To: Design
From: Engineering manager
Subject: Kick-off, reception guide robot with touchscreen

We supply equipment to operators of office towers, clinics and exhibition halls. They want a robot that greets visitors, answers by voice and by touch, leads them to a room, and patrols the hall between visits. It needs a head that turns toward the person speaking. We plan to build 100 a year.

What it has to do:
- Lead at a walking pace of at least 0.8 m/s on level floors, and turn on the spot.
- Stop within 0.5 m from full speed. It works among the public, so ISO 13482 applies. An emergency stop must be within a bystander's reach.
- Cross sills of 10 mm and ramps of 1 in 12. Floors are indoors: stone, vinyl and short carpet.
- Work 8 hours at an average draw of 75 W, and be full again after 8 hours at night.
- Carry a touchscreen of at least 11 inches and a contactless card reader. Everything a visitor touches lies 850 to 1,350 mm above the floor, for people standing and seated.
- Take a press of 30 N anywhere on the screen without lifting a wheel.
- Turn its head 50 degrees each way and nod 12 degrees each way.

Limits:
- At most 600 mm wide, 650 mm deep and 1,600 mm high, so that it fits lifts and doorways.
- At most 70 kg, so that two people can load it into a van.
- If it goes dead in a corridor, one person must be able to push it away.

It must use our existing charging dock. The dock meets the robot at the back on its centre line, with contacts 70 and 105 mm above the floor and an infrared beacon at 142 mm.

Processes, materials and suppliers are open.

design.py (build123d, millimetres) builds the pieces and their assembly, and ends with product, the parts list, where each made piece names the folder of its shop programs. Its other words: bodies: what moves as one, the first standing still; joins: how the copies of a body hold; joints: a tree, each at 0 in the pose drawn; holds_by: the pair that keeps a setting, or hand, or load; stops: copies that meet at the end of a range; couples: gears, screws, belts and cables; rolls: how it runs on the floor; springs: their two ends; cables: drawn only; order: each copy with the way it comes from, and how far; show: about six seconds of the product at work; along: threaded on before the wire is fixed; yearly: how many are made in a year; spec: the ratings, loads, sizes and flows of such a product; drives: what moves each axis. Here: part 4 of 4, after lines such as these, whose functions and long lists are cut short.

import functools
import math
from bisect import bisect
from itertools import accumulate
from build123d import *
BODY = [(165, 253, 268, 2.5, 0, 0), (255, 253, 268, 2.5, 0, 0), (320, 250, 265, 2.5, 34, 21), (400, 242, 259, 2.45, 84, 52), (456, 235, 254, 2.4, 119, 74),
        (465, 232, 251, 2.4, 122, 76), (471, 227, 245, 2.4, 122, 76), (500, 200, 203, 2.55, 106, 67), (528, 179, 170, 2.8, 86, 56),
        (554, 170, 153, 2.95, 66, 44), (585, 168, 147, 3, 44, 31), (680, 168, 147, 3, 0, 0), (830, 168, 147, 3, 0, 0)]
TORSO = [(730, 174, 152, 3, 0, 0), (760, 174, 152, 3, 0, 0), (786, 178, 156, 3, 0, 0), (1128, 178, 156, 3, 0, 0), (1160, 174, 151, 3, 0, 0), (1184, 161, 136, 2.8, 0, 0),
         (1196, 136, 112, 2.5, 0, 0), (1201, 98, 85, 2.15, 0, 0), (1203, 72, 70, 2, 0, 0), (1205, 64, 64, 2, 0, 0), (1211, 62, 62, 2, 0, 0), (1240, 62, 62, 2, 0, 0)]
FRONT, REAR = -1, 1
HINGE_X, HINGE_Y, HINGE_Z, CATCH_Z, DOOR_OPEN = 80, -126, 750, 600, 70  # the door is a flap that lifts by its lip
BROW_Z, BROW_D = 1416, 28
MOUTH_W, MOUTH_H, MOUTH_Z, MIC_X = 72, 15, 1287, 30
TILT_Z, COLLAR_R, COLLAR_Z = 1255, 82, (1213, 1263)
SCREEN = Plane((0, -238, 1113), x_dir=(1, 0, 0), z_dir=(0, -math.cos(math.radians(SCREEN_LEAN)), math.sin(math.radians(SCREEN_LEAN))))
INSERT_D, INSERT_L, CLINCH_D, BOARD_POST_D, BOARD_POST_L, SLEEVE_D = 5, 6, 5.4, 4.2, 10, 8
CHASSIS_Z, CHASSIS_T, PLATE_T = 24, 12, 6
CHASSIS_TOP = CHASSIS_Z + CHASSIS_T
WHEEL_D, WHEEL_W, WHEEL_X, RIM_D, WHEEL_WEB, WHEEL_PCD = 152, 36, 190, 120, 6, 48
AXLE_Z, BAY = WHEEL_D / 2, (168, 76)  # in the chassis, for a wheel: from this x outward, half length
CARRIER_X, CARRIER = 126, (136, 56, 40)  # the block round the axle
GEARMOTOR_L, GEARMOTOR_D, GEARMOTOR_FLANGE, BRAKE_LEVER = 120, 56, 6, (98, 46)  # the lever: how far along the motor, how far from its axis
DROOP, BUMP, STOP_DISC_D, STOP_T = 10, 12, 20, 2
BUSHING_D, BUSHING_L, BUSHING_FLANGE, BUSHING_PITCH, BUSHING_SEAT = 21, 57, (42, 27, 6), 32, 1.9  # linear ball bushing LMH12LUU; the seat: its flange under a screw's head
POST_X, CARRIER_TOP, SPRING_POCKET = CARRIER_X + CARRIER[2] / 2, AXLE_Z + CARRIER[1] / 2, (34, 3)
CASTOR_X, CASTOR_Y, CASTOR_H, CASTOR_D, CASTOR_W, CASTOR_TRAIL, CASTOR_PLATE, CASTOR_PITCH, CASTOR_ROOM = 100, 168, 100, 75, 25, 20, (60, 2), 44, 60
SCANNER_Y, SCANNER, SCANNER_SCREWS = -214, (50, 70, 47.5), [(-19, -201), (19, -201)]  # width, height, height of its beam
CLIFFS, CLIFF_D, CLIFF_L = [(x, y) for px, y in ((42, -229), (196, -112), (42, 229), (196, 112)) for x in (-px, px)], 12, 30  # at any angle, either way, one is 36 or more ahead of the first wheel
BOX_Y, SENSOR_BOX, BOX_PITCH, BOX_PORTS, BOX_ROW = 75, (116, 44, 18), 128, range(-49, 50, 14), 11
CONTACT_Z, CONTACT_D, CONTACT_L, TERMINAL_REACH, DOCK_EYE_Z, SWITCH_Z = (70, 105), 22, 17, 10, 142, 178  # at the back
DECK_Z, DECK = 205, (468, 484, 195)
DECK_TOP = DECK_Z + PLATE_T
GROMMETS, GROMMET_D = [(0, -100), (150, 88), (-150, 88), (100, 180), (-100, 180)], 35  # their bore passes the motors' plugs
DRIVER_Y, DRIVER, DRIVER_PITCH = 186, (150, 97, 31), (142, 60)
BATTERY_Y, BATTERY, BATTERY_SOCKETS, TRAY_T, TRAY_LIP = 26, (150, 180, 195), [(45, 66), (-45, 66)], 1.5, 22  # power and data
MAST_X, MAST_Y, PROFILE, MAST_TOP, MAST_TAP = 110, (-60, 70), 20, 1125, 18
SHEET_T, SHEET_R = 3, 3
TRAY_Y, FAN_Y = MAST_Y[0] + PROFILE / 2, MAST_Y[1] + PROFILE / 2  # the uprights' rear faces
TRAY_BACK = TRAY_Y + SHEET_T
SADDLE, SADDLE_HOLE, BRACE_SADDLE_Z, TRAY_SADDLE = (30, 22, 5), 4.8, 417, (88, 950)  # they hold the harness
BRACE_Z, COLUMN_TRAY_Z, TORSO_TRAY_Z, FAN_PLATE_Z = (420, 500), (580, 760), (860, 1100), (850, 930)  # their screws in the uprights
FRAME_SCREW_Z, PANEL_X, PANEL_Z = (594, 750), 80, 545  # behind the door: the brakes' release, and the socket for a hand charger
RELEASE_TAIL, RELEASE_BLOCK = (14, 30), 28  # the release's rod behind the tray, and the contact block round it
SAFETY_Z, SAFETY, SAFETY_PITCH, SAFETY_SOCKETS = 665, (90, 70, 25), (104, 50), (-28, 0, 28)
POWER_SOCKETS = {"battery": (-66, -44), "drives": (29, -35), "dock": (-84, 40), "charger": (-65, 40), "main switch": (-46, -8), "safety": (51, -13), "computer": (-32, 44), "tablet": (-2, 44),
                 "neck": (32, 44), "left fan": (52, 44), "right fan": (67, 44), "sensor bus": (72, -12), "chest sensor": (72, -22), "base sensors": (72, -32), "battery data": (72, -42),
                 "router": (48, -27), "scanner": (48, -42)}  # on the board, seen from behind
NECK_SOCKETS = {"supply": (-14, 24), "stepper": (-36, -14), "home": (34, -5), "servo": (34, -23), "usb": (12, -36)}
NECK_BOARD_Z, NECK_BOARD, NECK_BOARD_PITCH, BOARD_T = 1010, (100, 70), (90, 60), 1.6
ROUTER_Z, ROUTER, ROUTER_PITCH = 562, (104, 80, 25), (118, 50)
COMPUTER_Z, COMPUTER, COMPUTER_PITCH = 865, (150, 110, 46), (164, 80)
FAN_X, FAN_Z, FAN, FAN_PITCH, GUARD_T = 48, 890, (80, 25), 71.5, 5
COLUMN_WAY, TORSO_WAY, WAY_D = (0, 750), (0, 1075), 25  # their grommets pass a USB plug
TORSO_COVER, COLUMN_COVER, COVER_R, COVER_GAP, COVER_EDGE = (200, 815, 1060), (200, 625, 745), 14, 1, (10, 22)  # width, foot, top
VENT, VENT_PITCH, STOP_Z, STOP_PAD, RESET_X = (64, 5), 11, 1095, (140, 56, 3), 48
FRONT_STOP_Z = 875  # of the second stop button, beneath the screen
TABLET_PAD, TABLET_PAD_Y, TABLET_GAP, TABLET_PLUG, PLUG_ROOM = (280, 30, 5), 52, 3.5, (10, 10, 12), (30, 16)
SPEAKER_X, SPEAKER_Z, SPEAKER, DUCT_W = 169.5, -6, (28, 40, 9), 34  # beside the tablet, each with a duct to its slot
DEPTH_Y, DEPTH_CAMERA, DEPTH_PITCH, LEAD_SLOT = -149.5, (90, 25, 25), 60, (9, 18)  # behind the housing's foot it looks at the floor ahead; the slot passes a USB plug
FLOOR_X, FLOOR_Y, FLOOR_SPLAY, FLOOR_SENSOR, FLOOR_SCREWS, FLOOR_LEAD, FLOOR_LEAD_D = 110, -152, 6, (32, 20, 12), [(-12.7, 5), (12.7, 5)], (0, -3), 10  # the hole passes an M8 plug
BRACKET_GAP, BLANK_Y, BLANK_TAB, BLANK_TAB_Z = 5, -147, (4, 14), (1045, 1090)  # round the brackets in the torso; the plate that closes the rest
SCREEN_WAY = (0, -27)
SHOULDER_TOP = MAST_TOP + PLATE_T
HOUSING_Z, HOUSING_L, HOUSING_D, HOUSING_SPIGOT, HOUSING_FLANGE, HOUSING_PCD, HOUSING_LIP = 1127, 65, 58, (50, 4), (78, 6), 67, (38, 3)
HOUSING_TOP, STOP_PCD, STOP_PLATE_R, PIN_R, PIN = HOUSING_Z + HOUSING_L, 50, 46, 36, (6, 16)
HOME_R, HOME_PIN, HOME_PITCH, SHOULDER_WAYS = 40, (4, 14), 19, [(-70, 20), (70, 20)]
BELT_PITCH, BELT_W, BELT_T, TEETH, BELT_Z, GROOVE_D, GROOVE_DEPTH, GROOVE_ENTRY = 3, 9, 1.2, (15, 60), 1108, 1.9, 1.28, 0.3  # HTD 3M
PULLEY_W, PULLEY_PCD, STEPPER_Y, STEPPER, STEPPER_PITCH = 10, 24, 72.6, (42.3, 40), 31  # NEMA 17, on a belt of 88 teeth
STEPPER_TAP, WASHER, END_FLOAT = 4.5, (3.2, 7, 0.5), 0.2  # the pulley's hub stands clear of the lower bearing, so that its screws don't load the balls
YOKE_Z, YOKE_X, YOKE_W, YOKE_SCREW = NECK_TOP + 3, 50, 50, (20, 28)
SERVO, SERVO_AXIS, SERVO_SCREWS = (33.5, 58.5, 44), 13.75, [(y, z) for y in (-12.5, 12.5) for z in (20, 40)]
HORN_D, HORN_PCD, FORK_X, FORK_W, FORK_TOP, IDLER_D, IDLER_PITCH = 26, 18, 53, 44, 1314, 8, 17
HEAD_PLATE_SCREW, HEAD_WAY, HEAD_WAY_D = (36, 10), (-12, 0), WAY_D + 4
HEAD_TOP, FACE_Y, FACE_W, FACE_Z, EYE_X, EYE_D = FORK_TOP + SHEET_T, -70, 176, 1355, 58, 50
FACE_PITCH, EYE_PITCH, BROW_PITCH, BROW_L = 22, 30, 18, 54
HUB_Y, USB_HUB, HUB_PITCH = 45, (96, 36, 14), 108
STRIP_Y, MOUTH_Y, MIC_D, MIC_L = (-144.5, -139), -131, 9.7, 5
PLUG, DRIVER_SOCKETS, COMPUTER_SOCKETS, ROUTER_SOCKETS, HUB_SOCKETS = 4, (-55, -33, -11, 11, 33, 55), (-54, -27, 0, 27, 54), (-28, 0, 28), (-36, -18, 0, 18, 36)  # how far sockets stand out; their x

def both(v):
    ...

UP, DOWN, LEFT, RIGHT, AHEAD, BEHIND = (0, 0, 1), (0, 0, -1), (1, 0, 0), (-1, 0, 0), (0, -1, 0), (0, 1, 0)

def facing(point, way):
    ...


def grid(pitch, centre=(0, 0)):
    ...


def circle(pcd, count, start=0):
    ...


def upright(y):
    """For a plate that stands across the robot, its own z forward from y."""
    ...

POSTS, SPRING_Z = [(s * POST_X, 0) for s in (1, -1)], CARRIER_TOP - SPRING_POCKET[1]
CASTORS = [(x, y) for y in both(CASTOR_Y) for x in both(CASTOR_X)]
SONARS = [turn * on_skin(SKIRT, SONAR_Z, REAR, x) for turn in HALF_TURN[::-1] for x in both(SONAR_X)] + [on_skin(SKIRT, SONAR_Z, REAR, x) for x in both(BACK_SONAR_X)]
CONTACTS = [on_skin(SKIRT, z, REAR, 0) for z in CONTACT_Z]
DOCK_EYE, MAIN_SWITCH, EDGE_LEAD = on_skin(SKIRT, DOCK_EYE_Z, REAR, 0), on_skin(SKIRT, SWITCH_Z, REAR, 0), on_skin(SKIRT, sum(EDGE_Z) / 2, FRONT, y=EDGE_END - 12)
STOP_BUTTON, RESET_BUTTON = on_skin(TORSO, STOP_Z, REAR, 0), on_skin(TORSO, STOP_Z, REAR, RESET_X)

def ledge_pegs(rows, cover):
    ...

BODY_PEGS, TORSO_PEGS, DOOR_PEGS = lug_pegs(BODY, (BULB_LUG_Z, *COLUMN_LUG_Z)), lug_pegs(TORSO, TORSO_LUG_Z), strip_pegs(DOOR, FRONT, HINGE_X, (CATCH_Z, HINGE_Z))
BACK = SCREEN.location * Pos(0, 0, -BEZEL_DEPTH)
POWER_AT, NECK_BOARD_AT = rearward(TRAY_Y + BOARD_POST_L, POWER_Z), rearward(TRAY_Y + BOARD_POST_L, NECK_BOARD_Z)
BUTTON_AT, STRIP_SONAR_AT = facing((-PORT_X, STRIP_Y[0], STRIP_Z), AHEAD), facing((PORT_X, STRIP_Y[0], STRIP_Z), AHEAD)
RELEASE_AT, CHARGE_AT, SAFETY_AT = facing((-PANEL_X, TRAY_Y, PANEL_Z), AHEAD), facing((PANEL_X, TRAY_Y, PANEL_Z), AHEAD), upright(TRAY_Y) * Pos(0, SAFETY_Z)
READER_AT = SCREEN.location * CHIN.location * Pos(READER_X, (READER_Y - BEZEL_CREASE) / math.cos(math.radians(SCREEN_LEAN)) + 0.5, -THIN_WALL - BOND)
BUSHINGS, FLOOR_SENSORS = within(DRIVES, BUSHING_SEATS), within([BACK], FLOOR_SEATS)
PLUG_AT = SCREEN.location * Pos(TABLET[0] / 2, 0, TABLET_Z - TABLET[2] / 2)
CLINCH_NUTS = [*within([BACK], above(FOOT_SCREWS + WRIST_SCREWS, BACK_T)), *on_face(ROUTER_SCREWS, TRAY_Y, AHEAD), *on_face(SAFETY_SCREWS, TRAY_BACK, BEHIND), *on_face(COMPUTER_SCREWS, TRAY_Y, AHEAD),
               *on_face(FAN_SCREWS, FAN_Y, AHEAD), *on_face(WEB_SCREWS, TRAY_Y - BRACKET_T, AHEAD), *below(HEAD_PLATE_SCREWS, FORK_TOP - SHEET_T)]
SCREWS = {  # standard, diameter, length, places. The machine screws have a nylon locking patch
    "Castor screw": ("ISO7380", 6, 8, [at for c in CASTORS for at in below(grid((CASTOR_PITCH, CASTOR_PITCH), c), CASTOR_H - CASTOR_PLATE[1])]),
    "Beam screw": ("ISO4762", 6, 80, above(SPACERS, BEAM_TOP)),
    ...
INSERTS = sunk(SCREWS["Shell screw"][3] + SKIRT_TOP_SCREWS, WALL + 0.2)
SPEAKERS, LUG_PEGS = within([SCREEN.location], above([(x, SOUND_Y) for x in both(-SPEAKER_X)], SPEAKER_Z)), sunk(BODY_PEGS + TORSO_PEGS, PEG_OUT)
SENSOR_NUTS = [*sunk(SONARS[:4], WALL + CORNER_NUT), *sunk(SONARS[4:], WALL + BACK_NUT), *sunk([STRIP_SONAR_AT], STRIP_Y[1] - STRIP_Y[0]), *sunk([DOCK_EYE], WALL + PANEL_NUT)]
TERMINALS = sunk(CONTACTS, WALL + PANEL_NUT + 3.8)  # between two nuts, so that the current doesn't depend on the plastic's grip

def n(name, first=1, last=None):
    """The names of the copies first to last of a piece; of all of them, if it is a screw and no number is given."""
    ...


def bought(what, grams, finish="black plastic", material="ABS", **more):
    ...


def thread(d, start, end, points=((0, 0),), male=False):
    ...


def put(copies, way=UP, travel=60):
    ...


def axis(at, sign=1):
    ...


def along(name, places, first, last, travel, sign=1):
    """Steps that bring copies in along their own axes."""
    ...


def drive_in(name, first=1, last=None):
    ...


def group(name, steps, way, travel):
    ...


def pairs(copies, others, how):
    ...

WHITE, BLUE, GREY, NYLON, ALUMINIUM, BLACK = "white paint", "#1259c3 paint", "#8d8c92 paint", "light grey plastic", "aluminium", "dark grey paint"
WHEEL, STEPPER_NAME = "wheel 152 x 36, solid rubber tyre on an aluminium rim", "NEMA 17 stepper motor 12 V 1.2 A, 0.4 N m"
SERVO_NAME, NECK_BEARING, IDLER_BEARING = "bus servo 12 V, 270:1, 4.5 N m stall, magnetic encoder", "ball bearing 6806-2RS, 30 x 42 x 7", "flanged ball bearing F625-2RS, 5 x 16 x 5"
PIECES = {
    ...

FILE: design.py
    "Motor driver": bought("two-channel brushless servo driver 18 to 36 V, 2 x 15 A, with regulated brake outputs, two-channel safe torque off, quick stop, limit and crawl inputs, a set top speed and stop ramps set by speed", 430, "black paint", "aluminium"),
    "Battery": bought("lithium iron phosphate battery pack 25.6 V 30 Ah, with 30 A fuse, protection board, thermistor and RS-485 gauge", 7300, "#2c6fd0 plastic"),
    "Slot nut": bought("slot nut M5 with spring ball for slot 6", 3, "zinc steel", "steel", threads=thread(5, -0.6, -5)),
    "Board post": {"bought": f"STANDOFF M3x{BOARD_POST_L}"}, "Insert": {"bought": f"INSERT M4x{INSERT_L}"}, "Clinch nut": {"bought": "CLINCH M4"},
    "Computer": bought("fanless computer 9 to 36 V 20 W, with inertial sensor, CAN, RS-485 and two speaker outputs", 1100, "dark grey paint", "aluminium"),
    "Router": bought("wireless router 12 V 3 W", 260, "dark grey paint", "steel"),
    "Speaker": bought("boxed speaker 40 x 28 x 9, 8 ohm 2 W", 12), "Fan": bought("fan 80 x 25, 12 V 1 W", 80), "Fan guard": bought("plastic finger guard 80 x 80", 12),
    "Tablet": bought("12.9 inch tablet with touchscreen, 5 V 12 W", 713, "#08080c plastic", "aluminium"),
    "Tablet plug": bought("angled charging plug for the tablet, 5 V 3 A", 3, "white plastic"),
    "Card reader": bought("contactless card reader, USB 5 V 0.5 W", 45, "#8f8a74 plastic"),
    "Tray pin": {"bought": "ISO2338 4x20"}, "Door pin": {"bought": "ISO2338 4x22"}, "Lug pin": {"bought": "ISO2338 3x8"},
    "Stop pin": {"bought": "ISO2338 6x16"}, "Home pin": {"bought": "ISO2338 4x14"}, "Stepper washer": {"bought": "ISO7089 M3"}, "Set screw": {"bought": "ISO4026 M3x5"}, "Magnet": {"bought": "MAGNET 6x3"},
    "Home switch": bought("slotted optical switch, gap 6, 5 V", 2),
    "Pan motor": bought(STEPPER_NAME, 270, "black paint", "steel", threads=thread(3, 0, STEPPER_TAP, grid((STEPPER_PITCH, STEPPER_PITCH)))), "Pan motor shaft": bought(STEPPER_NAME, 10, "steel", "steel"),
    "Motor pulley": bought("toothed pulley HTD 3M, 15 teeth, bore 5", 7, ALUMINIUM, "aluminium", threads=[{"male": False, "d": 3, "pitch": 0.5, "from": [7.5, 0, PULLEY_W + 4], "to": [2.5, 0, PULLEY_W + 4]}]),
    "Pan belt": bought("toothed belt HTD 264-3M-9", 6, "black rubber", "rubber"),
    "Tilt servo": bought(SERVO_NAME, 155, threads=thread(3, 0, -7, SERVO_SCREWS)),
    "Servo horn": bought(SERVO_NAME, 10, ALUMINIUM, "aluminium", threads=thread(3, FORK_X - YOKE_X + SHEET_T, 0.1, circle(HORN_PCD, 4, 45))),
    "Brow camera": bought("2 megapixel bullet camera, USB 5 V 1 W", 55, threads=thread(3, 0, 7, [(x, 0) for x in both(BROW_PITCH / 2)])),
    "Face camera": bought("face camera with M12 lens, USB 5 V 1 W", 40, threads=thread(3, 0, 7, [(x, 0) for x in both(FACE_PITCH / 2)])),
    "Eye lamp": bought("LED ring lamp, USB 5 V 0.5 W", 25, "#40b8ff plastic", threads=thread(3, 0, 7, [(x, 0) for x in both(EYE_PITCH / 2)])),
    "Head hub": bought("USB 3 hub with microphone inputs, 5 V 0.5 W", 40), "Microphone": bought("electret microphone capsule 9.7 x 5", 1),
    **{name: {"bought": f"{kind} {'' if kind == 'TAPPING' else 'M'}{d}x{length}"} for name, (kind, d, length, _) in SCREWS.items()},
}

SIDES = [(1, "left", LEFT, RIGHT), (2, "right", RIGHT, LEFT)]  # number, name, the way out, the way in
CARRIERS, LUGS, LEDGES = n("Carrier", 1, 2), [*n("Bulb lug", 1, 2), *n("Column lug", 1, 4), *n("Torso lug", 1, 4)], [*n("Column ledge", 1, 2), *n("Torso ledge", 1, 2)]
HEAD_PIECES = [*(f"{name}-1" for name in ("Servo horn", "Idler bearing inner", "Idler pin", "Head fork", "Head plate", "Brow camera", "Face camera", "Head hub", "Head front", "Head rear", "Visor", "Mouth")),
               *(copy for name in ("Temple", "Eye lamp", "Microphone", "Ear", "Ear disc") for copy in n(name, 1, 2)), *n("Magnet", 1, 4), *n("Servo screw", 5, 8), *n("Clinch nut", 33, 36), "Small grommet-5",
               *(copy for name in ("Idler screw", "Head plate screw", "Face screw", "Hub screw", "Temple screw", "Ear screw") for copy in n(name))]


def share(name, k, count):
    """The copies that belong to the kth of several like groups."""
    return n(name, (k - 1) * count + 1, k * count)


BODIES = {
    "base": ["Chassis-1"],
    **{f"{side} carrier": [CARRIERS[k - 1], f"Bump stop-{k + 2}", f"Wheel spacer-{k}", f"Bearing cover-{k}", f"Gearmotor-{k}", *share("Wheel bearing outer", k, 2), *share("Ball bushing", k, 2),
                           *share("Bushing screw", k, 4), *share("Bearing cover screw", k, 4), *share("Gearmotor screw", k, 4)] for k, side, _, _ in SIDES},
    **{f"{side} wheel": [f"Axle-{k}", f"Bearing sleeve-{k}", f"Circlip-{k}", f"Gearmotor shaft-{k}", f"Rim-{k}", f"Tyre-{k}", *share("Wheel bearing inner", k, 2), *share("Wheel screw", k, 4)] for k, side, _, _ in SIDES},
    "door": ["Door-1", *n("Door rib", 1, 2), *n("Door pin", 1, 4), "Sensor strip-1", "Power button-1", "Button nut-1", "Ultrasonic sensor-7", "Sensor nut-7"],
    **{f"castor {part} {k}": [f"Castor {part}-{k}"] for k in range(1, 5) for part in ("fork", "wheel")},
    "pan rotor": ["Pan motor shaft-1", "Motor pulley-1", "Set screw-1"],
    "neck": ["Neck shaft-1", "Pan pulley-1", "Stop pin-3", "Home pin-1", "Collar-1", "Yoke-1", "Tilt servo-1", "Idler bearing outer-1", *n("Neck bearing inner", 1, 2), *n("Pulley screw"), *n("Yoke screw"), *n("Servo screw", 1, 4)],
    "head": HEAD_PIECES,
}
JOINS = [
    *pairs(n("Wheel bearing outer", 1, 4), CARRIERS, "press"), *pairs(n("Wheel bearing inner", 1, 4), n("Axle", 1, 2), "press"),
    *pairs(n("Circlip", 1, 2), n("Axle", 1, 2), "snap"), *pairs(n("Bump stop", 1, 4), ["Chassis-1", "Chassis-1", *CARRIERS], "glue"), ["Safety edge-1", "Skirt front-1", "glue"],
    *pairs(n("Grommet", 1, 5), "Deck-1", "snap"), *pairs(n("Grommet", 6, 7), "Shoulder plate-1", "snap"),
    *pairs(n("Small grommet", 1, 5), ["Column tray-1", "Torso tray-1", "Screen back-1", "Blanking plate-1", "Head plate-1"], "snap"),
    *pairs(n("Cable saddle", 1, 4), [*n("Mast brace", 1, 2), "Torso tray-1", "Torso tray-1"], "snap"), *pairs(n("Tray pin", 1, 4), 2 * n("Upright", 1, 2), "press"),
    *pairs(n("Lug pin", 1, 20), LUGS, "press"), *pairs(n("Door pin", 1, 4), n("Door rib", 1, 2), "press"), *pairs(n("Magnet", 5, 6), n("Door frame", 1, 2), "glue"),
    ["Battery pad-1", "Battery bar-1", "glue"], *pairs(n("Tablet pad", 1, 2), "Screen cradle-1", "glue"),
    *pairs(n("Board post", 1, 6), "Column tray-1", "press"), *pairs(n("Board post", 7, 10), "Torso tray-1", "press"),
    *pairs([*n("Bulb lug", 1, 2), *n("Column lug", 1, 4), "Scoop-1"], "Body front-1", "glue"), *pairs([*n("Door rib", 1, 2), "Sensor strip-1"], "Door-1", "glue"),
    *pairs(n("Sleeve", 1, 2), n("Bulb lug", 1, 2), "glue"), *pairs(n("Column ledge", 1, 2), "Body rear-1", "glue"),
    *pairs([*n("Torso lug", 1, 4), "Stop pad-2"], "Torso front-1", "glue"), *pairs([*n("Torso ledge", 1, 2), "Stop pad-1"], "Torso rear-1", "glue"),
    *pairs(n("Insert", 1, 10), LUGS, "press"), *pairs(n("Insert", 11, 18), LEDGES, "press"), *pairs(n("Insert", 19, 22), 2 * n("Skirt lug", 1, 2), "press"),
    *pairs([*n("Screen rail", 1, 2), "Screen gasket-1", "Card reader-1"], "Bezel-1", "glue"), *pairs(n("Speaker", 1, 2), n("Screen rail", 1, 2), "glue"), *pairs(n("Clinch nut", 1, 8), "Screen back-1", "press"),
    *pairs(n("Clinch nut", 9, 16), "Column tray-1", "press"), *pairs(n("Clinch nut", 17, 20), "Torso tray-1", "press"), *pairs(n("Clinch nut", 21, 28), "Fan plate-1", "press"),
    *pairs(n("Clinch nut", 29, 32), ["Right screen bracket-1", "Left screen bracket-1"], "press"), *pairs(n("Clinch nut", 33, 36), "Head fork-1", "press"),
    *pairs(["Left arm-1", "Shoulder-1", "Wrist-1", "Right arm-1", "Shoulder-2", "Wrist-2"], n("Arm plate", 1, 2), "glue"),
    *pairs(n("Neck bearing outer", 1, 2), "Neck housing-1", "press"), *pairs([*n("Neck bearing inner", 1, 2), "Stop pin-3", "Home pin-1"], "Neck shaft-1", "press"), *pairs(n("Stop pin", 1, 2), "Stop plate-1", "press"),
    ["Idler bearing outer-1", "Yoke-1", "press"], ["Idler bearing inner-1", "Idler pin-1", "press"],
    *pairs(["Visor-1", "Mouth-1"], "Head front-1", "glue"), *pairs(n("Microphone", 1, 2), "Mouth-1", "glue"),
    *pairs(n("Magnet", 1, 4), n("Ear", 1, 2), "glue"), *pairs(n("Magnet", 1, 4), n("Ear disc", 1, 2), "magnet"),
]


def castor_steps(k):
    return [put([f"Castor beam-{k}"]), *(put([f"Castor {part}-{c}" for part in ("plate", "fork", "wheel")], DOWN) for c in (2 * k - 1, 2 * k)),
            *drive_in("Castor screw", 8 * k - 7, 8 * k), put(share("Standoff", k, 2)), *drive_in("Post screw", 2 * k - 1, 2 * k)]


def drive_steps(k, out, inward):
    bearing = [put([f"Wheel bearing outer-{b}", f"Wheel bearing inner-{b}"], out, 40) for b in (2 * k - 1, 2 * k)]
    return [put([CARRIERS[k - 1]]), put(share("Ball bushing", k, 2), UP, BUSHING_L), *drive_in("Bushing screw", 4 * k - 3, 4 * k), put([f"Bump stop-{k + 2}"], UP, 8),
            bearing[0], put([f"Wheel spacer-{k}"], out, 30), put([f"Bearing sleeve-{k}"], out, 30), bearing[1], put([f"Bearing cover-{k}"], out, 10), *drive_in("Bearing cover screw", 4 * k - 3, 4 * k),
            put([f"Axle-{k}"], out, 50), put([f"Circlip-{k}"], inward, 12), put([f"Gearmotor-{k}", f"Gearmotor shaft-{k}"], inward, 40), *drive_in("Gearmotor screw", 4 * k - 3, 4 * k),
            put([f"Rim-{k}", f"Tyre-{k}"], out, 30), *drive_in("Wheel screw", 4 * k - 3, 4 * k)]


def clinched(name, first, last):
    """A sheet piece with the nuts that are pressed into it."""
    return [put([f"{name}-1"]), *along("Clinch nut", CLINCH_NUTS, first, last, 8)]


def tray_steps(name, nuts, posts, fittings, first):
    return group(name.lower(), [*clinched(name, *nuts), put(n("Board post", *posts), BEHIND, 15), *fittings], BEHIND, 20) + drive_in("Mast screw", first, first + 3)


def arm_steps(k, side, out, inward):
    return group(f"{side} arm", [put([f"{side.title()} arm-1"]), put([f"Arm plate-{k}"], inward, 10), put([f"Shoulder-{k}", f"Wrist-{k}"], inward, 10)], out, 50)


def inserted(copy, inserts, pins=()):
    """A lug or ledge with its inserts and dowels, built aside."""
    return {"group": copy.lower(), "steps": [put([copy]), *(step for k in inserts for step in along("Insert", INSERTS, k, k, 10)), *(step for k in pins for step in along("Lug pin", LUG_PEGS, k, k, 10, -1))]}


def lug_steps(first, last):
    """Lugs go onto a shell's wall from inside, dowels first."""
    return [step for k in range(first, last + 1) for step in (inserted(LUGS[k - 1], [k], (2 * k - 1, 2 * k)), put(["@" + LUGS[k - 1].lower()], axis(LUG_PEGS[2 * k - 1]), 20))]


def ledge_steps(first, rows, cover):
    return [step for k, at in zip((first, first + 1), ledge_pegs(rows, cover)[::2]) for step in (inserted(LEDGES[k - 1], (2 * k + 9, 2 * k + 10)), put(["@" + LEDGES[k - 1].lower()], axis(at), 20))]


SCREEN_BACK, SLOT = axis(SCREEN.location, -1), MAST_TOP - BRACE_Z[0] + 10
MAST_STEPS = [
    put(["Deck-1"]), put(n("Grommet", 1, 5), UP, 12), put(n("Post", 1, 2), DOWN, 10), *drive_in("Post screw", 5, 6),
    *(step for k in (1, 2) for step in (inserted(f"Skirt lug-{k}", (k + 18, k + 20)), put([f"@skirt lug-{k}"], DOWN, 10))), *drive_in("Lug screw", 13, 16), put(["Motor driver-1"]), *drive_in("Driver screw"),
    put(["Battery tray-1"], UP, 30), put(n("Battery post", 1, 2), UP, 30), *drive_in("Battery screw", 1, 2),
    put(n("Upright", 1, 2)), *drive_in("Upright screw", 1, 2), put([f"Slot nut-{k}" for k in (13, 19)], UP, SLOT), put([f"Slot nut-{k}" for k in (14, 20)], UP, SLOT),
    *(put(n("Slot nut", k, k + 1), UP, SLOT) for k in (1, 3, 5, 7)), put(n("Tray pin", 1, 4), BEHIND, 20),
    *tray_steps("Column tray", (9, 16), (1, 6), [put(["Small grommet-1"], BEHIND, 15), put(["Brake release-1", "Charging socket-1"], AHEAD, 35), put(["Release contacts-1", "Switch nut-2"], BEHIND, 30)], 1),
    *tray_steps("Torso tray", (17, 20), (7, 10), [put(["Small grommet-2", *n("Cable saddle", 3, 4)], BEHIND, 15)], 5),
    put(["Power board-1", "Neck board-1", "Computer-1", "Router-1"], BEHIND), *drive_in("Board screw"), put(["Safety relay-1"], AHEAD), *drive_in("Unit screw"),
    put(n("Upright", 3, 4), BEHIND), *drive_in("Upright screw", 3, 4), put([f"Slot nut-{k}" for k in (15, 17)], UP, SLOT), put([f"Slot nut-{k}" for k in (16, 18)], UP, SLOT),
    *(put(n("Slot nut", k, k + 1), UP, SLOT) for k in (9, 11)),
    *(step for k, side, out, inward in SIDES for step in group(f"{side} brace", [put([f"Mast brace-{k}"]), put([f"Cable saddle-{k}"], inward, 10)], out, 60)), *drive_in("Mast screw", 13, 20),
]
NECK_STEPS = [
    put(["Shoulder plate-1"]), put(n("Grommet", 6, 7), UP, 12), put(["Neck housing-1"]), *drive_in("Housing screw"), put(["Neck bearing outer-1", "Neck bearing inner-1"], UP, 70), put(["Neck spacer-1"], UP, 60),
    put(["Neck bearing outer-2", "Neck bearing inner-2"], UP, 10), *group("stop plate", [put(["Stop plate-1"]), put(n("Stop pin", 1, 2), UP, 5), put(["Home switch-1"]), *drive_in("Home switch screw")], UP, 10),
    *drive_in("Stop plate screw"), *group("neck shaft", [put(["Neck shaft-1"]), put(["Stop pin-3", "Home pin-1"], DOWN, 10)], UP, 95), put(["Pan pulley-1"], DOWN, 20), *drive_in("Pulley screw"),
    put(["Pan motor-1", "Pan motor shaft-1"], UP, 30), put(n("Stepper washer", 1, 4), DOWN, 5), *drive_in("Stepper screw"), put(["Motor pulley-1"], DOWN, 25), put(["Set screw-1"], LEFT, 8),
    {"put": ["Pan belt-1"], "in_place": "wound"},  # an endless belt, slipped over the pulleys and tensioned in the motor's slots
]
TILT_STEPS = [
    put(["Yoke-1"]), put(["Tilt servo-1", "Servo horn-1"], RIGHT, 12), *drive_in("Servo screw", 1, 4), put(["Idler bearing outer-1", "Idler bearing inner-1"], RIGHT, 8),
    *group("head fork", clinched("Head fork", 33, 36), UP, 80), *drive_in("Servo screw", 5, 8), put(["Idler pin-1"], RIGHT, 15), *drive_in("Idler screw"),
]
SKIRT_FRONT_STEPS = [put(["Skirt front-1"]), put(["Safety edge-1"], AHEAD, 30), *along("Ultrasonic sensor", SONARS, 1, 2, 20), *along("Sensor nut", SENSOR_NUTS, 1, 2, 20, -1)]
SKIRT_REAR_STEPS = [
    put(["Skirt rear-1"]), *along("Ultrasonic sensor", SONARS, 3, 6, 20), put(["Dock receiver-1"], axis(DOCK_EYE), 20), *along("Charging contact", CONTACTS, 1, 2, 20),
    *(step for name in ("Contact nut", "Ring terminal", "Terminal nut") for step in along(name, CONTACTS, 1, 2, 18, -1)),
    *along("Sensor nut", SENSOR_NUTS, 3, 6, 20, -1), *along("Sensor nut", SENSOR_NUTS, 8, 8, 20, -1), put(["Main switch-1"], axis(MAIN_SWITCH), 25), put(["Switch nut-1"], axis(MAIN_SWITCH, -1), 20),
]
DOOR_STEPS = [
    put(["Door-1"]), *along("Door rib", DOOR_PEGS[::2], 1, 2, 20), put(["Sensor strip-1"], BEHIND, 20), put(["Power button-1", "Ultrasonic sensor-7"], AHEAD, 30), put(["Button nut-1", "Sensor nut-7"], BEHIND, 25),
    *(step for k, side, out, _ in SIDES for step in (*group(f"{side} frame", [put([f"Door frame-{k}"]), put([f"Magnet-{k + 4}"], AHEAD, 6)], BEHIND, 20), put(share("Door pin", k, 2), out, 30))),
]
SCREEN_STEPS = [
    put(["Bezel-1"]), put(["Screen gasket-1"], SCREEN_BACK), put(n("Screen rail", 1, 2), SCREEN_BACK), put(n("Speaker", 1, 2), SCREEN_BACK), put(["Card reader-1"], BEHIND, 12),
    *group("tablet", [put(["Tablet-1"]), put(["Tablet plug-1"], LEFT, 10)], SCREEN_BACK, 60),
    *group("cradle", [put(["Screen cradle-1"]), put(n("Tablet pad", 1, 2), axis(SCREEN.location), 8)], SCREEN_BACK, 60), *drive_in("Cradle screw"),
    *group("screen back", [*clinched("Screen back", 1, 8), put(["Small grommet-3"], axis(SCREEN.location), 8), put(["Depth camera-1", *n("Floor sensor", 1, 2)], SCREEN_BACK, 10),
                           *drive_in("Camera screw"), *drive_in("Floor sensor screw")], SCREEN_BACK, 10), *drive_in("Back screw"),
    *group("left bracket", clinched("Left screen bracket", 31, 32), SCREEN_BACK, 10), *group("blanking plate", [put(["Blanking plate-1"]), put(["Small grommet-4"], AHEAD, 8)], RIGHT, 10),
    *group("right bracket", clinched("Right screen bracket", 29, 30), RIGHT, 10), *drive_in("Bracket screw", 1, 4), *(step for side in SIDES for step in arm_steps(*side)), *drive_in("Wrist screw"),
]


def from_behind(copies, lift):
    """In between the rear uprights, and down into place."""
    return {"put": copies, "path": [[0, 0, lift], [0, 350, 0]]}


ORDER = [
    put(["Chassis-1"]), put([*n("Bump stop", 1, 2), "Sensor box-1"], UP, 20), *drive_in("Box screw"),
    put(n("Cliff sensor", 1, len(CLIFFS)), UP, 20), put(n("Cliff nut", 1, len(CLIFFS)), UP, 25), put(n("Beam spacer", 1, 8)),
    *group("front castors", castor_steps(1), UP, 110), *group("rear castors", castor_steps(2), UP, 110), *drive_in("Beam screw"),
    put(n("Guide shaft", 1, 4), UP, 15), put(n("Guide washer", 1, 4), DOWN, 5), *drive_in("Guide screw", 1, 4),
    *(step for k, side, out, inward in SIDES for step in group(f"{side} drive", drive_steps(k, out, inward), UP, 210)), put(n("Spring", 1, 2), UP, 10),
    put(["Laser scanner-1"], UP, 70), *drive_in("Scanner screw"), *group("mast", MAST_STEPS, UP, 110), *drive_in("Post screw", 7, 10),
    *({"put": n("Guide screw", 2 * k + 3, 2 * k + 4), "path": [[0, 0, 20], [150 * out[0], 0, 0]]} for k, _, out, _ in SIDES),
    *group("neck", NECK_STEPS, UP, 40), *drive_in("Upright screw", 5, 8), put(["Collar-1"], UP, 15), *group("tilt", TILT_STEPS, UP, 60), *drive_in("Yoke screw"),
    *group("head frame", [put(["Head plate-1"]), put(["Small grommet-5"], UP, 8), put(n("Temple", 1, 2)), *drive_in("Temple screw"), put(["Brow camera-1", "Face camera-1", *n("Eye lamp", 1, 2)], AHEAD, 10), *drive_in("Face screw"),
                          put(["Head hub-1"]), *drive_in("Hub screw")], UP, 20), *drive_in("Head plate screw"),
    *group("skirt front", SKIRT_FRONT_STEPS, AHEAD, 270), *group("skirt rear", SKIRT_REAR_STEPS, BEHIND, 270), *drive_in("Skirt screw"),
    *group("body front", [put(["Body front-1"]), *lug_steps(1, 6), put(n("Sleeve", 1, 2), UP, 22), put(["Scoop-1"], BEHIND, 20)], AHEAD, 300), *drive_in("Bulb screw"), *drive_in("Lug screw", 1, 4),
    *group("door", DOOR_STEPS, AHEAD, 130), *drive_in("Lug screw", 5, 8),
    *group("torso front", [put(["Torso front-1"]), *lug_steps(7, 10), put(["Stop pad-2"], BEHIND, 20), put(["Stop button-2"], AHEAD, 20), put(["Stop contacts-2"], BEHIND, 20)], AHEAD, 230), *drive_in("Lug screw", 9, 12),
    *group("screen", SCREEN_STEPS, AHEAD, 300), *drive_in("Bracket screw", 5, 8), *drive_in("Shoulder screw"),
    *group("fans", [*clinched("Fan plate", 21, 28), put(n("Fan", 1, 2), BEHIND, 10), put(n("Fan guard", 1, 2), BEHIND, 10), *drive_in("Fan screw")], BEHIND, 10), *drive_in("Mast screw", 9, 12),
    from_behind(["Battery-1"], 50), {"group": "battery bar", "steps": [put(["Battery bar-1"]), put(["Battery pad-1"], DOWN, 12)]}, from_behind(["@battery bar"], 25), from_behind(n("Battery screw", 3, 4), 25),
    *group("body rear", [put(["Body rear-1"]), *ledge_steps(1, BODY, COLUMN_COVER)], BEHIND, 300), *drive_in("Shell screw", 1, 6),
    *group("torso rear", [put(["Torso rear-1"]), *ledge_steps(3, TORSO, TORSO_COVER), put(["Stop pad-1"], AHEAD, 20), put(["Stop button-1"], BEHIND, 20), put(["Stop contacts-1"], AHEAD, 20),
                          put(["Reset button-1"], axis(RESET_BUTTON), 30), put(["Button nut-2"], axis(RESET_BUTTON, -1), 25)], BEHIND, 200), *drive_in("Shell screw", 7, 10),
    *group("head front", [put(["Head front-1"]), put(["Visor-1", "Mouth-1"], BEHIND, 30), put(n("Microphone", 1, 2), BEHIND, 10)], AHEAD, 160), put(["Head rear-1"], BEHIND, 160),
    *(step for k, side, out, _ in SIDES for step in group(f"{side} ear", [put([f"Ear-{k}"]), put(share("Magnet", k, 2), out, 6)], out, 25)), *drive_in("Ear screw"),
    *(put([f"Ear disc-{k}"], out, 5) for k, _, out, _ in SIDES), put(["Column cover-1", "Torso cover-1"], BEHIND, 30), *drive_in("Shell screw", 11, 18),
]


def cable(d, *corners, finish="black rubber", body="base", bend=4):
    """A cable along straight runs from corner to corner, bent at a radius of `bend` diameters. A name among the corners is the body that carries what follows it."""
    points, bodies = [], []
    for corner in corners:
        if isinstance(corner, str):
            body = corner
        else:
            points, bodies = [*points, Vector(corner)], [*bodies, body]
    ways = [(b - a).normalized() for a, b in zip(points, points[1:])]
    through = [(bodies[0], points[0], ways[0])]
    for carrier, at, before, after in zip(bodies[1:], points[1:], ways, ways[1:]):
        lead = bend * d * math.tan(math.radians(before.get_angle(after)) / 2)
        through += [(carrier, at - before * lead, before), (carrier, at + after * lead, after)] if lead > 0.1 else [(carrier, at, after)]
    through.append((bodies[-1], points[-1], ways[-1]))
    return {"d": d, "finish": finish, "through": [[name, [round(v, 2) + 0.0 for v in at], [round(v, 3) + 0.0 for v in way]] for name, at, way in through]}


def off(frame, start, reach, x=0, y=0):
    """A socket at `start` along a frame's z, and the corner that lies `reach` further on."""
    return [(frame * Pos(x, y, z)).position for z in (start, start + reach)]


def power(name, reach, x=0):
    return off(POWER_AT * Pos(*POWER_SOCKETS[name]), BOARD_T, reach, x)


def neck(name, reach):
    return off(NECK_BOARD_AT * Pos(*NECK_SOCKETS[name]), BOARD_T, reach)


def computer(k, way, reach, x=0):
    return off(facing((COMPUTER_SOCKETS[k] + x, TRAY_BACK + 21, COMPUTER_Z), way), COMPUTER[1] / 2 + PLUG, reach)


def router(k, reach):
    return off(facing((ROUTER_SOCKETS[k], TRAY_BACK + 13, ROUTER_Z), DOWN), ROUTER[1] / 2 + PLUG, reach)


def driver(k, reach):
    return off(Pos(DRIVER_SOCKETS[k], DRIVER_Y - 32, DECK_TOP), DRIVER[2] + 2 * PLUG, reach)


def hub(k, reach):
    return off(facing((HUB_SOCKETS[k], HUB_Y, HEAD_TOP + 7.5), AHEAD), USB_HUB[1] / 2 + PLUG, reach)


def grommet(k, high, low, x=0, y=0):
    return [(GROMMETS[k][0] + x, GROMMETS[k][1] + y, z) for z in (high, low)]


def into(points):
    return points[::-1]


def saddle(side, x, y, low=392):
    """Down through the saddle on the left (1) or right (-1) brace."""
    return [(side * (MAST_X - 1 + x), sum(MAST_Y) / 2 + y, z) for z in (BRACE_SADDLE_Z + 35, low)]


def tray_saddle(side, x, y=0):
    """Up past the computer, and through a saddle on the torso tray."""
    return [(side * (TRAY_SADDLE[0] + x), TRAY_BACK + SADDLE[1] / 2 + y, z) for z in (TRAY_GAP_Z, TRAY_SADDLE[1] + 22)]


def past_battery(side, z):
    return [(side * 88, 54, z), (side * 88, 128, z)]


def safety(k, way, reach, x=0):
    return off(facing((SAFETY_SOCKETS[k] + x, TRAY_Y - 13, SAFETY_Z), way), SAFETY[1] / 2 + PLUG, reach)


def box(row, k, z):
    """Down into a socket of the sensor box's front or rear row."""
    return [(BOX_PORTS[k], BOX_Y + row * BOX_ROW, high) for high in (z, CHASSIS_TOP + SENSOR_BOX[2] + PLUG)]


def cliff(k, z):
    return [(*CLIFFS[k], CHASSIS_Z + CLIFF_L), (*CLIFFS[k], z)]


def into_screen(x, z=0):
    """Through the torso tray, between the screen's brackets, and in at the back of the screen housing."""
    return [(x, -25, TORSO_WAY[1] + z), (x, BLANK_Y - 11, TORSO_WAY[1] + z), *off(BACK, -20, 36, x, SCREEN_WAY[1] + z)]


TRAY_GAP_Z, SCANNER_BACK, RED, YELLOW, BLUE_LEAD = 791, SCANNER_Y + SCANNER[0] / 2, "#c02020 plastic", "yellow plastic", "blue plastic"

# The harness. Each voltage has a plug of its own kind, and every hole passes the plugs of its leads. Rails, all from the power board:
#   battery  25.6 V, 30 A    the pack; charged at 5 A from the dock's contacts or the socket behind the door, each through a diode, and F2
#   drives   25.6 V, 15 A    F1 and the relays K1 and K2 in series, to the motor driver; K2 closes last, when a resistor has charged the driver
#   logic    25.6 V, 7.5 A   F3 and the main switch, to the computer and the converters. These three rails are the pack's own, 20 to 29.2 V
#   safety   24 V, 0.4 A     a regulated converter (18 to 36 V in), to the safety relay and through it to the coils of K1 and K2 and to safe torque off
#   neck     12 V, 3 A       a converter behind the safety relay, to the neck board: pan stepper 1.2 A, tilt servo 2 A at stall
#   aux      12 V, 3 A       fans, router, laser scanner, ultrasonic sensors, dock receiver
#   tablet   5 V, 3 A        the tablet, which talks to the computer through the router
# Both contacts of each stop button go to the safety relay, the two buttons in series. At once it cuts the neck and has the driver ramp down; after 0.8 s it opens
# both channels of safe torque off and drops K1 and K2, and the brakes fall in on wheels that stand. Only the reset button starts the drives again.
# The brake release's two contacts lie in series with the buttons': while its handle is out the drives are off and can't be reset.
# The sensor box, fed by the driver, gathers three closed loops for the driver's inputs. They work without the computer, and a broken lead opens them:
#   full speed   open while the scanner's outer field (700 ahead, 60 beside the body) or a forward ultrasonic sensor (700) sees something: the driver then crawls at 0.15 m/s
#   forward      opened by the two floor sensors, the four front cliff sensors, the scanner's inner field (60 outside arms and screen) and the safety edge
#   backward     opened by the four rear cliff sensors, and by the four rear ultrasonic sensors (300), which the dock receiver bridges at the dock
# Forward the driver is held to 0.85 m/s; backward it never does more than crawl. It brakes at 1.5 m/s2, but at 0.7 when it begins at 0.5 m/s or less, except from a crawl.
# With the sensors' delay a stop takes 283 from 0.85 m/s, and 15 from a crawl. On a slope the computer keeps to 0.5 m/s.
# Loads and inputs:
#   wheel motors (7.6 A each at peak), with their brakes and encoders: motor driver, 2 x 15 A, one hybrid cable each; CAN to the computer
#   the brakes are let off without power by the key-locked T-handle behind the door, through two Bowden cables
#   cliff sensors, safety edge and the scanner's fields: a lead each to the sensor box; the two floor sensors: chained, with one lead to the box; the ultrasonic sensors' outputs: spare cores of their bus, and one lead to the box
#   pan stepper: A4988 on the neck board; home switch and tilt servo (with its encoder): the neck board's controller; USB to the computer
#   laser scanner: Ethernet to the router; ultrasonic sensors, dock receiver and the pack's gauge (charge, current, temperature): RS-485, by way of the power board to the computer
#   cameras, eye lamps, microphones: head hub, USB through the neck; depth camera, card reader, speakers and power button: the computer
CABLES = [
    cable(8, *power("battery", 70), *into(off(Pos(0, BATTERY_Y, DECK_TOP + TRAY_T), BATTERY[2] + 10, 80, *BATTERY_SOCKETS[0])), finish=RED),
    cable(3, *power("battery data", 60), *into(off(Pos(0, BATTERY_Y, DECK_TOP + TRAY_T), BATTERY[2] + 10, 80, *BATTERY_SOCKETS[1]))),
    cable(7, *power("drives", 45), *saddle(-1, -3, 7, 385), *past_battery(-1, 345), *into(driver(1, 75)), finish=RED),
    *(cable(6.5, *driver(k, 40), *grommet(way, 290, 165), f"{side} carrier", *into(off(Pos(x, 0, AXLE_Z), GEARMOTOR_D / 2 + 10, 50)), finish="orange plastic")
      for side, k, way, x in (("left", 5, 3, CARRIER_X - 66), ("right", 0, 4, 66 - CARRIER_X))),
    cable(4, *computer(2, DOWN, 25), (-5, 30, 760), *saddle(-1, -4, -1), *past_battery(-1, 370), *into(driver(2, 110))),  # CAN
    cable(5, *safety(2, DOWN, 120), (60, -20, 490), *saddle(1, -4, 7), *past_battery(1, 350), *into(driver(4, 90)), finish=YELLOW),
    cable(5, *power("safety", 38), (14, 0, 500), (14, -63, 500), *into(safety(1, DOWN, 50)), finish=YELLOW),
    cable(4, *safety(2, UP, 80), (60, -44, TRAY_GAP_Z - 8), *tray_saddle(1, 7, -4), (20, 122, 1020), *into(off(Pos(0, 122, STOP_Z), -15, -35)), finish=YELLOW),
    cable(4, *safety(1, UP, 131, 4), *into(off(Pos(0, -122, FRONT_STOP_Z), -15, -25)), finish=YELLOW),  # front stop button
    cable(3, *safety(0, UP, 85), (20, -40, TRAY_GAP_Z + 3), *tray_saddle(1, 0, 4), (48, 100, 1030), *into(off(RESET_BUTTON, -26, -25))),
    *(cable(5, *off(RELEASE_AT, -RELEASE_TAIL[1], -45, 0, y), (y - 60, 25, 470), (x, -94, 425), *grommet(0, 300, 188, x, 6), f"{side} carrier", *into(off(Pos(s * (CARRIER_X - BRAKE_LEVER[0]), 0, AXLE_Z), BRAKE_LEVER[1], 28)), bend=8)
      for side, s, x, y in (("left", 1, 5, 3), ("right", -1, -5, -3))),  # Bowden cables, in wide bends so that their wires slide
    cable(4, *off(facing((-PANEL_X, TRAY_BACK + 19, PANEL_Z), DOWN), RELEASE_BLOCK / 2, 31), *into(safety(0, DOWN, 126)), finish=YELLOW),
    cable(5, *into(box(REAR, 4, 180)), *into(grommet(3, 275, 180, -8, -6)), *into(driver(3, 30))),
    *(cable(3, *cliff(k, 67), (s * 38, -135, 67), (s * 38, -90, 100), (s * 40, -50, 143), *box(FRONT, port, 143)) for k, s, port in ((0, -1, 1), (1, 1, 6))),
    *(cable(3, *cliff(k, 85), (s * 160, -98, 85), (s * 70, -90, 85), (s * 46, -50, 134), *box(FRONT, port, 134)) for k, s, port in ((2, -1, 0), (3, 1, 7))),
    *(cable(3, *cliff(k, 67), (s * 38, 130, 67), (s * 30, 115, 85), *box(REAR, port, 85)) for k, s, port in ((4, -1, 2), (5, 1, 5))),
    *(cable(3, *cliff(k, 85), (s * 160, 98, 85), *box(REAR, port, 85)) for k, s, port in ((6, -1, 0), (7, 1, 7))),
    cable(3, *off(EDGE_LEAD, 0, -18), (190, -92, 92), (70, -84, 92), (44, -50, 150), (44, 20, 150), *box(FRONT, 5, 150)),
    cable(3, (0, SCANNER_BACK, 45), (0, 38, 45), (0, 38, 85), *box(FRONT, 2, 85)),
    cable(3, *off(FLOOR_SENSORS[0], 0, -13, *FLOOR_LEAD), *(off(BACK, 13, 0, x, FLOOR_Y + 40)[0] for x in both(-60)), *into(off(FLOOR_SENSORS[1], 0, -13, FLOOR_LEAD[0] + 2, FLOOR_LEAD[1]))),
    cable(3, *off(FLOOR_SENSORS[1], 0, -13, FLOOR_LEAD[0] - 2, FLOOR_LEAD[1]), *into(into_screen(0)), (0, 45, TORSO_WAY[1]), (-45, 45, TORSO_WAY[1]), (-81, -22, 1060), *into(tray_saddle(-1, -7, 4)), (-108, 0, 760),
          *saddle(-1, 4, 3), *grommet(2, 335, 154, 0, -7), *box(FRONT, 3, 154)),
    *(cable(3, *power("dock", 25, x), (112 - x, -5, 560), *saddle(1, 4 - x, -8), *grommet(1, 320, 150 + 3 * x, -2 * x, -5), (30, 212 + x, 150 + 3 * x), *into(off(at, -7.2, -25, TERMINAL_REACH)), finish=finish)
      for at, x, finish in zip(TERMINALS, both(2), (RED, "black rubber"))),
    cable(4, *off(CHARGE_AT, -22, -30), *into(power("charger", 45)), finish=RED),
    cable(5, *power("main switch", 50), *saddle(1, 4, 5), *grommet(1, 335, SWITCH_Z + 8, 0, 5), *into(off(MAIN_SWITCH, -20, -30))),
    cable(5, *power("computer", 24), *into(computer(4, DOWN, 25)), finish=RED),
    cable(4, *power("sensor bus", 38), (-76, 0, 770), *into(computer(0, DOWN, 18))),
    cable(4, *power("base sensors", 30), *saddle(-1, 4, -6), *grommet(2, 320, DOCK_EYE_Z + 5), *into(off(DOCK_EYE, -14, -45))),
    *(cable(3, *off(DOCK_EYE, -14, -14, -5 * s), *into(off(back, -16, -14, 3 * s))) for s, back in zip((-1, 1), SONARS[4:])),
    *(cable(3, *off(back, -16, -22, -3 * s), *into(off(rear, -16, -22, 3 * s))) for s, back, rear in zip((-1, 1), SONARS[4:], SONARS[2:])),
    cable(3, *off(SONARS[4], -16, -40, 0, 4), *box(REAR, 3, 125)),
    *(cable(3, *off(rear, -16, -14, -3 * s), (s * 182, 120, 183), (s * 182, -120, 183), *into(off(front, -16, -14))) for s, rear, front in zip((-1, 1), SONARS[2:], SONARS[1::-1])),
    cable(3, *power("chest sensor", 64), (-40, 26, 754), (-4, -15, 754), (-4, -75, 754), "door", *into(off(STRIP_SONAR_AT, -16, -20))),
    cable(3, *power("scanner", 22), (-14, -14, 590), (-14, -14, 500), *grommet(0, 440, 86, -6, -5), (-6, -150, 86), (-6, -170, 55), (-6, SCANNER_BACK, 55)),
    cable(5, *router(2, 35), *grommet(0, 440, 86, 6, -5), (6, -140, 86), (6, -165, 55), (6, SCANNER_BACK, 55), finish=BLUE_LEAD),  # Ethernet
    cable(3, *power("router", 30), (-28, -8, 498), *into(router(0, 20))),
    cable(5, *router(1, 25), (0, 10, 493), (0, 10, 725), (27, -8, 750), *into(computer(3, DOWN, 30)), finish=BLUE_LEAD),  # Ethernet
    cable(3, "door", *off(BUTTON_AT, -26, -20), "base", (40, -100, HINGE_Z - 30), *((40, -70, z) for z in (HINGE_Z - 30, TRAY_GAP_Z)), *into(computer(1, DOWN, 25))),  # a slack loop along the door's hinge
    *(cable(2.5, *power(f"{side} fan", reach), *into(off(Pos(x, FAN_Y + 15, FAN_Z), -FAN[0] / 2, -40))) for side, x, reach in (("left", FAN_X, 80), ("right", -FAN_X, 80))),
    *(cable(2.5, *computer(2, UP, 20, x), (x, 22, 965), (x, 22, TORSO_WAY[1] + 5), *into_screen(x, 5), *into(off(at, -SPEAKER[2], -26, 0, 8))) for x, at in zip(both(-3), SPEAKERS)),  # audio
    cable(3.5, *power("tablet", 55), *tray_saddle(1, -7, 4), (50, -5, TORSO_WAY[1]), *into_screen(5), *into(off(PLUG_AT, 2.5 - TABLET_PLUG[2], -16, TABLET_PLUG[0] / 2))),
    cable(3.5, *computer(4, UP, 20), (62, -18, 965), (62, -12, TORSO_WAY[1] - 5), *into_screen(1, -5), *into(off(READER_AT, -10, -18))),
    cable(3.5, *computer(3, UP, 20), (27, 14, 965), (-5, 14, TORSO_WAY[1] - 2), *into_screen(-5, -2), *into(off(BACK, 0, 18, 0, DEPTH_Y))),
    cable(5, *power("neck", 55), *tray_saddle(-1, 0), (-60, 5, NECK_BOARD_Z + 24), *into(neck("supply", 45)), finish=RED),
    cable(3.5, *computer(1, UP, 9), *into(off(NECK_BOARD_AT * facing((*NECK_SOCKETS["usb"], 4), (0, -1, 0)), 0, 9))),
    cable(4, *neck("stepper", 58), (*SHOULDER_WAYS[1], 1090), (*SHOULDER_WAYS[1], SHOULDER_TOP + 32), *into(off(facing((0, STEPPER_Y, SHOULDER_TOP + 32), LEFT), STEPPER[0] / 2 + 6, 43))),
    cable(2, *neck("home", 58), (*SHOULDER_WAYS[0], 1090), (*SHOULDER_WAYS[0], 1150), (-34, -45, 1160), *into(off(facing((0, -HOME_R - 5, HOUSING_TOP + PLATE_T + 2.5), RIGHT), 3.5, 28))),
    cable(3, *neck("servo", 38), (5, 0, 1060), (5, 0, BELT_Z), "neck", (5, 0, YOKE_Z), (5, 0, TILT_Z - SERVO_AXIS)),
    cable(4, *computer(0, UP, 120), (-40, 0, 1088), (-3, 0, 1088), (-3, 0, BELT_Z), "neck", (-3, 0, YOKE_Z + 8), "head", (*HEAD_WAY, TILT_Z + 35), *into(hub(1, 23))),
    *(cable(3, *hub(k, 22), *into(off(upright(FACE_Y) * Pos(x, z), 0, -25)), body="head") for k, x, z in ((0, -EYE_X, FACE_Z), (2, 0, FACE_Z), (3, 0, BROW_Z), (4, EYE_X, FACE_Z))),
    *(cable(2.5, *off(facing((s * 20, HUB_Y, HEAD_TOP + 7.5), BEHIND), USB_HUB[1] / 2, 19), (s * 20, 82, FORK_TOP - 12), (s * 68, 82, FORK_TOP - 12), (s * 68, -60, FORK_TOP - 12),
            *into(off(facing((s * MIC_X, MOUTH_Y, MOUTH_Z), BEHIND), 0, 20)), body="head") for s in (-1, 1)),
]

TRAVEL = [-DROOP, BUMP]
product = {
    "name": "Reception guide robot with touchscreen",
    "yearly": 100,
    "pieces": PIECES,
    "bodies": BODIES,
    "joins": JOINS,
    "joints": [
        *({"name": f"{side} suspension", "type": "slide", "on": "base", "moves": f"{side} carrier", "at": [out[0] * POST_X, 0, AXLE_Z], "axis": UP, "range": TRAVEL} for _, side, out, _ in SIDES),
        *({"name": f"{side} wheel", "type": "hinge", "on": f"{side} carrier", "moves": f"{side} wheel", "at": [out[0] * WHEEL_X, 0, AXLE_Z], "axis": LEFT} for _, side, out, _ in SIDES),
        *({"name": f"castor swivel {k}", "type": "hinge", "on": "base", "moves": f"castor fork {k}", "at": [x, y, CASTOR_H - 10], "axis": UP} for k, (x, y) in enumerate(CASTORS, 1)),
        *({"name": f"castor wheel {k}", "type": "hinge", "on": f"castor fork {k}", "moves": f"castor wheel {k}", "at": [x, y + CASTOR_TRAIL, CASTOR_D / 2], "axis": LEFT} for k, (x, y) in enumerate(CASTORS, 1)),
        {"name": "pan", "type": "hinge", "on": "base", "moves": "neck", "at": [0, 0, HOUSING_Z + HOUSING_L / 2], "axis": UP, "range": [-60, 60]},
        {"name": "pan rotor", "type": "hinge", "on": "base", "moves": "pan rotor", "at": [0, STEPPER_Y, SHOULDER_TOP], "axis": UP},
        {"name": "tilt", "type": "hinge", "on": "neck", "moves": "head", "at": [0, 0, TILT_Z], "axis": LEFT, "range": [-15, 15]},
        {"name": "door", "type": "hinge", "on": "base", "moves": "door", "at": [0, HINGE_Y, HINGE_Z], "axis": RIGHT, "range": [0, DOOR_OPEN], "holds_by": "hand"},
    ],
    "stops": [*({"joint": f"{side} suspension", "at": at, "between": pair} for k, side, _, _ in SIDES for at, pair in zip(TRAVEL, ([CARRIERS[k - 1], f"Bump stop-{k}"], [f"Bump stop-{k + 2}", f"Post-{k}"]))),
              {"joint": "door", "at": 0, "between": ["Door pin-2", "Magnet-5"]}, {"joint": "door", "at": DOOR_OPEN, "between": ["Door rib-1", "Door frame-1"]}],
    "couples": [{"follows": "pan rotor", "drive": "pan", "between": ["Motor pulley-1", "Pan pulley-1"], "belt": "Pan belt-1"}],
    "springs": [{"copy": f"Spring-{k}", "from": [f"{'left' if x > 0 else 'right'} carrier", [x, y, SPRING_Z]], "to": ["base", [x, y, DECK_Z]]} for k, (x, y) in enumerate(POSTS, 1)],
    "rolls": {"along": AHEAD, "wheels": [*([f"{side} wheel", f"Tyre-{k}"] for k, side, _, _ in SIDES), *([f"castor wheel {k}", f"Castor wheel-{k}"] for k in range(1, 5))]},
    "drives": [
        *({"joint": f"{side} wheel", "by": [f"Gearmotor-{k}", f"Gearmotor shaft-{k}"], "rated": 4, "peak": 8, "speed": 640, "brake": True} for k, side, _, _ in SIDES),  # 0.19 N m x 25 x 0.85; held to 0.85 m/s by the driver
        {"joint": "pan", "by": ["Pan motor-1", "Pan motor shaft-1"], "rated": 1, "peak": 1.5, "speed": 60},  # 0.4 N m x 4
        {"joint": "tilt", "by": ["Tilt servo-1", "Servo horn-1"], "rated": 1.5, "peak": 4.5, "speed": 30},
    ],
    "cables": CABLES,
    "order": ORDER,
    "show": [{"move": {"roll": 500}, "seconds": 1.6}, {"move": {"pan": 55}, "seconds": 0.9}, {"move": {"pan": -55, "tilt": -12}, "seconds": 1.6},
             {"move": {"pan": 0, "tilt": 14}, "seconds": 0.9}, {"move": {"tilt": 0}, "seconds": 0.5}, {"move": {"roll": 0}, "seconds": 1.5}],
    "spec": {"grams": 56000, "size": [510, None, 1440], "volts": 25.6, "watts": 75, "run_hours": 8, "loads": [{"on": "Tablet-1", "newtons": 30, "way": SCREEN_BACK}]},
}
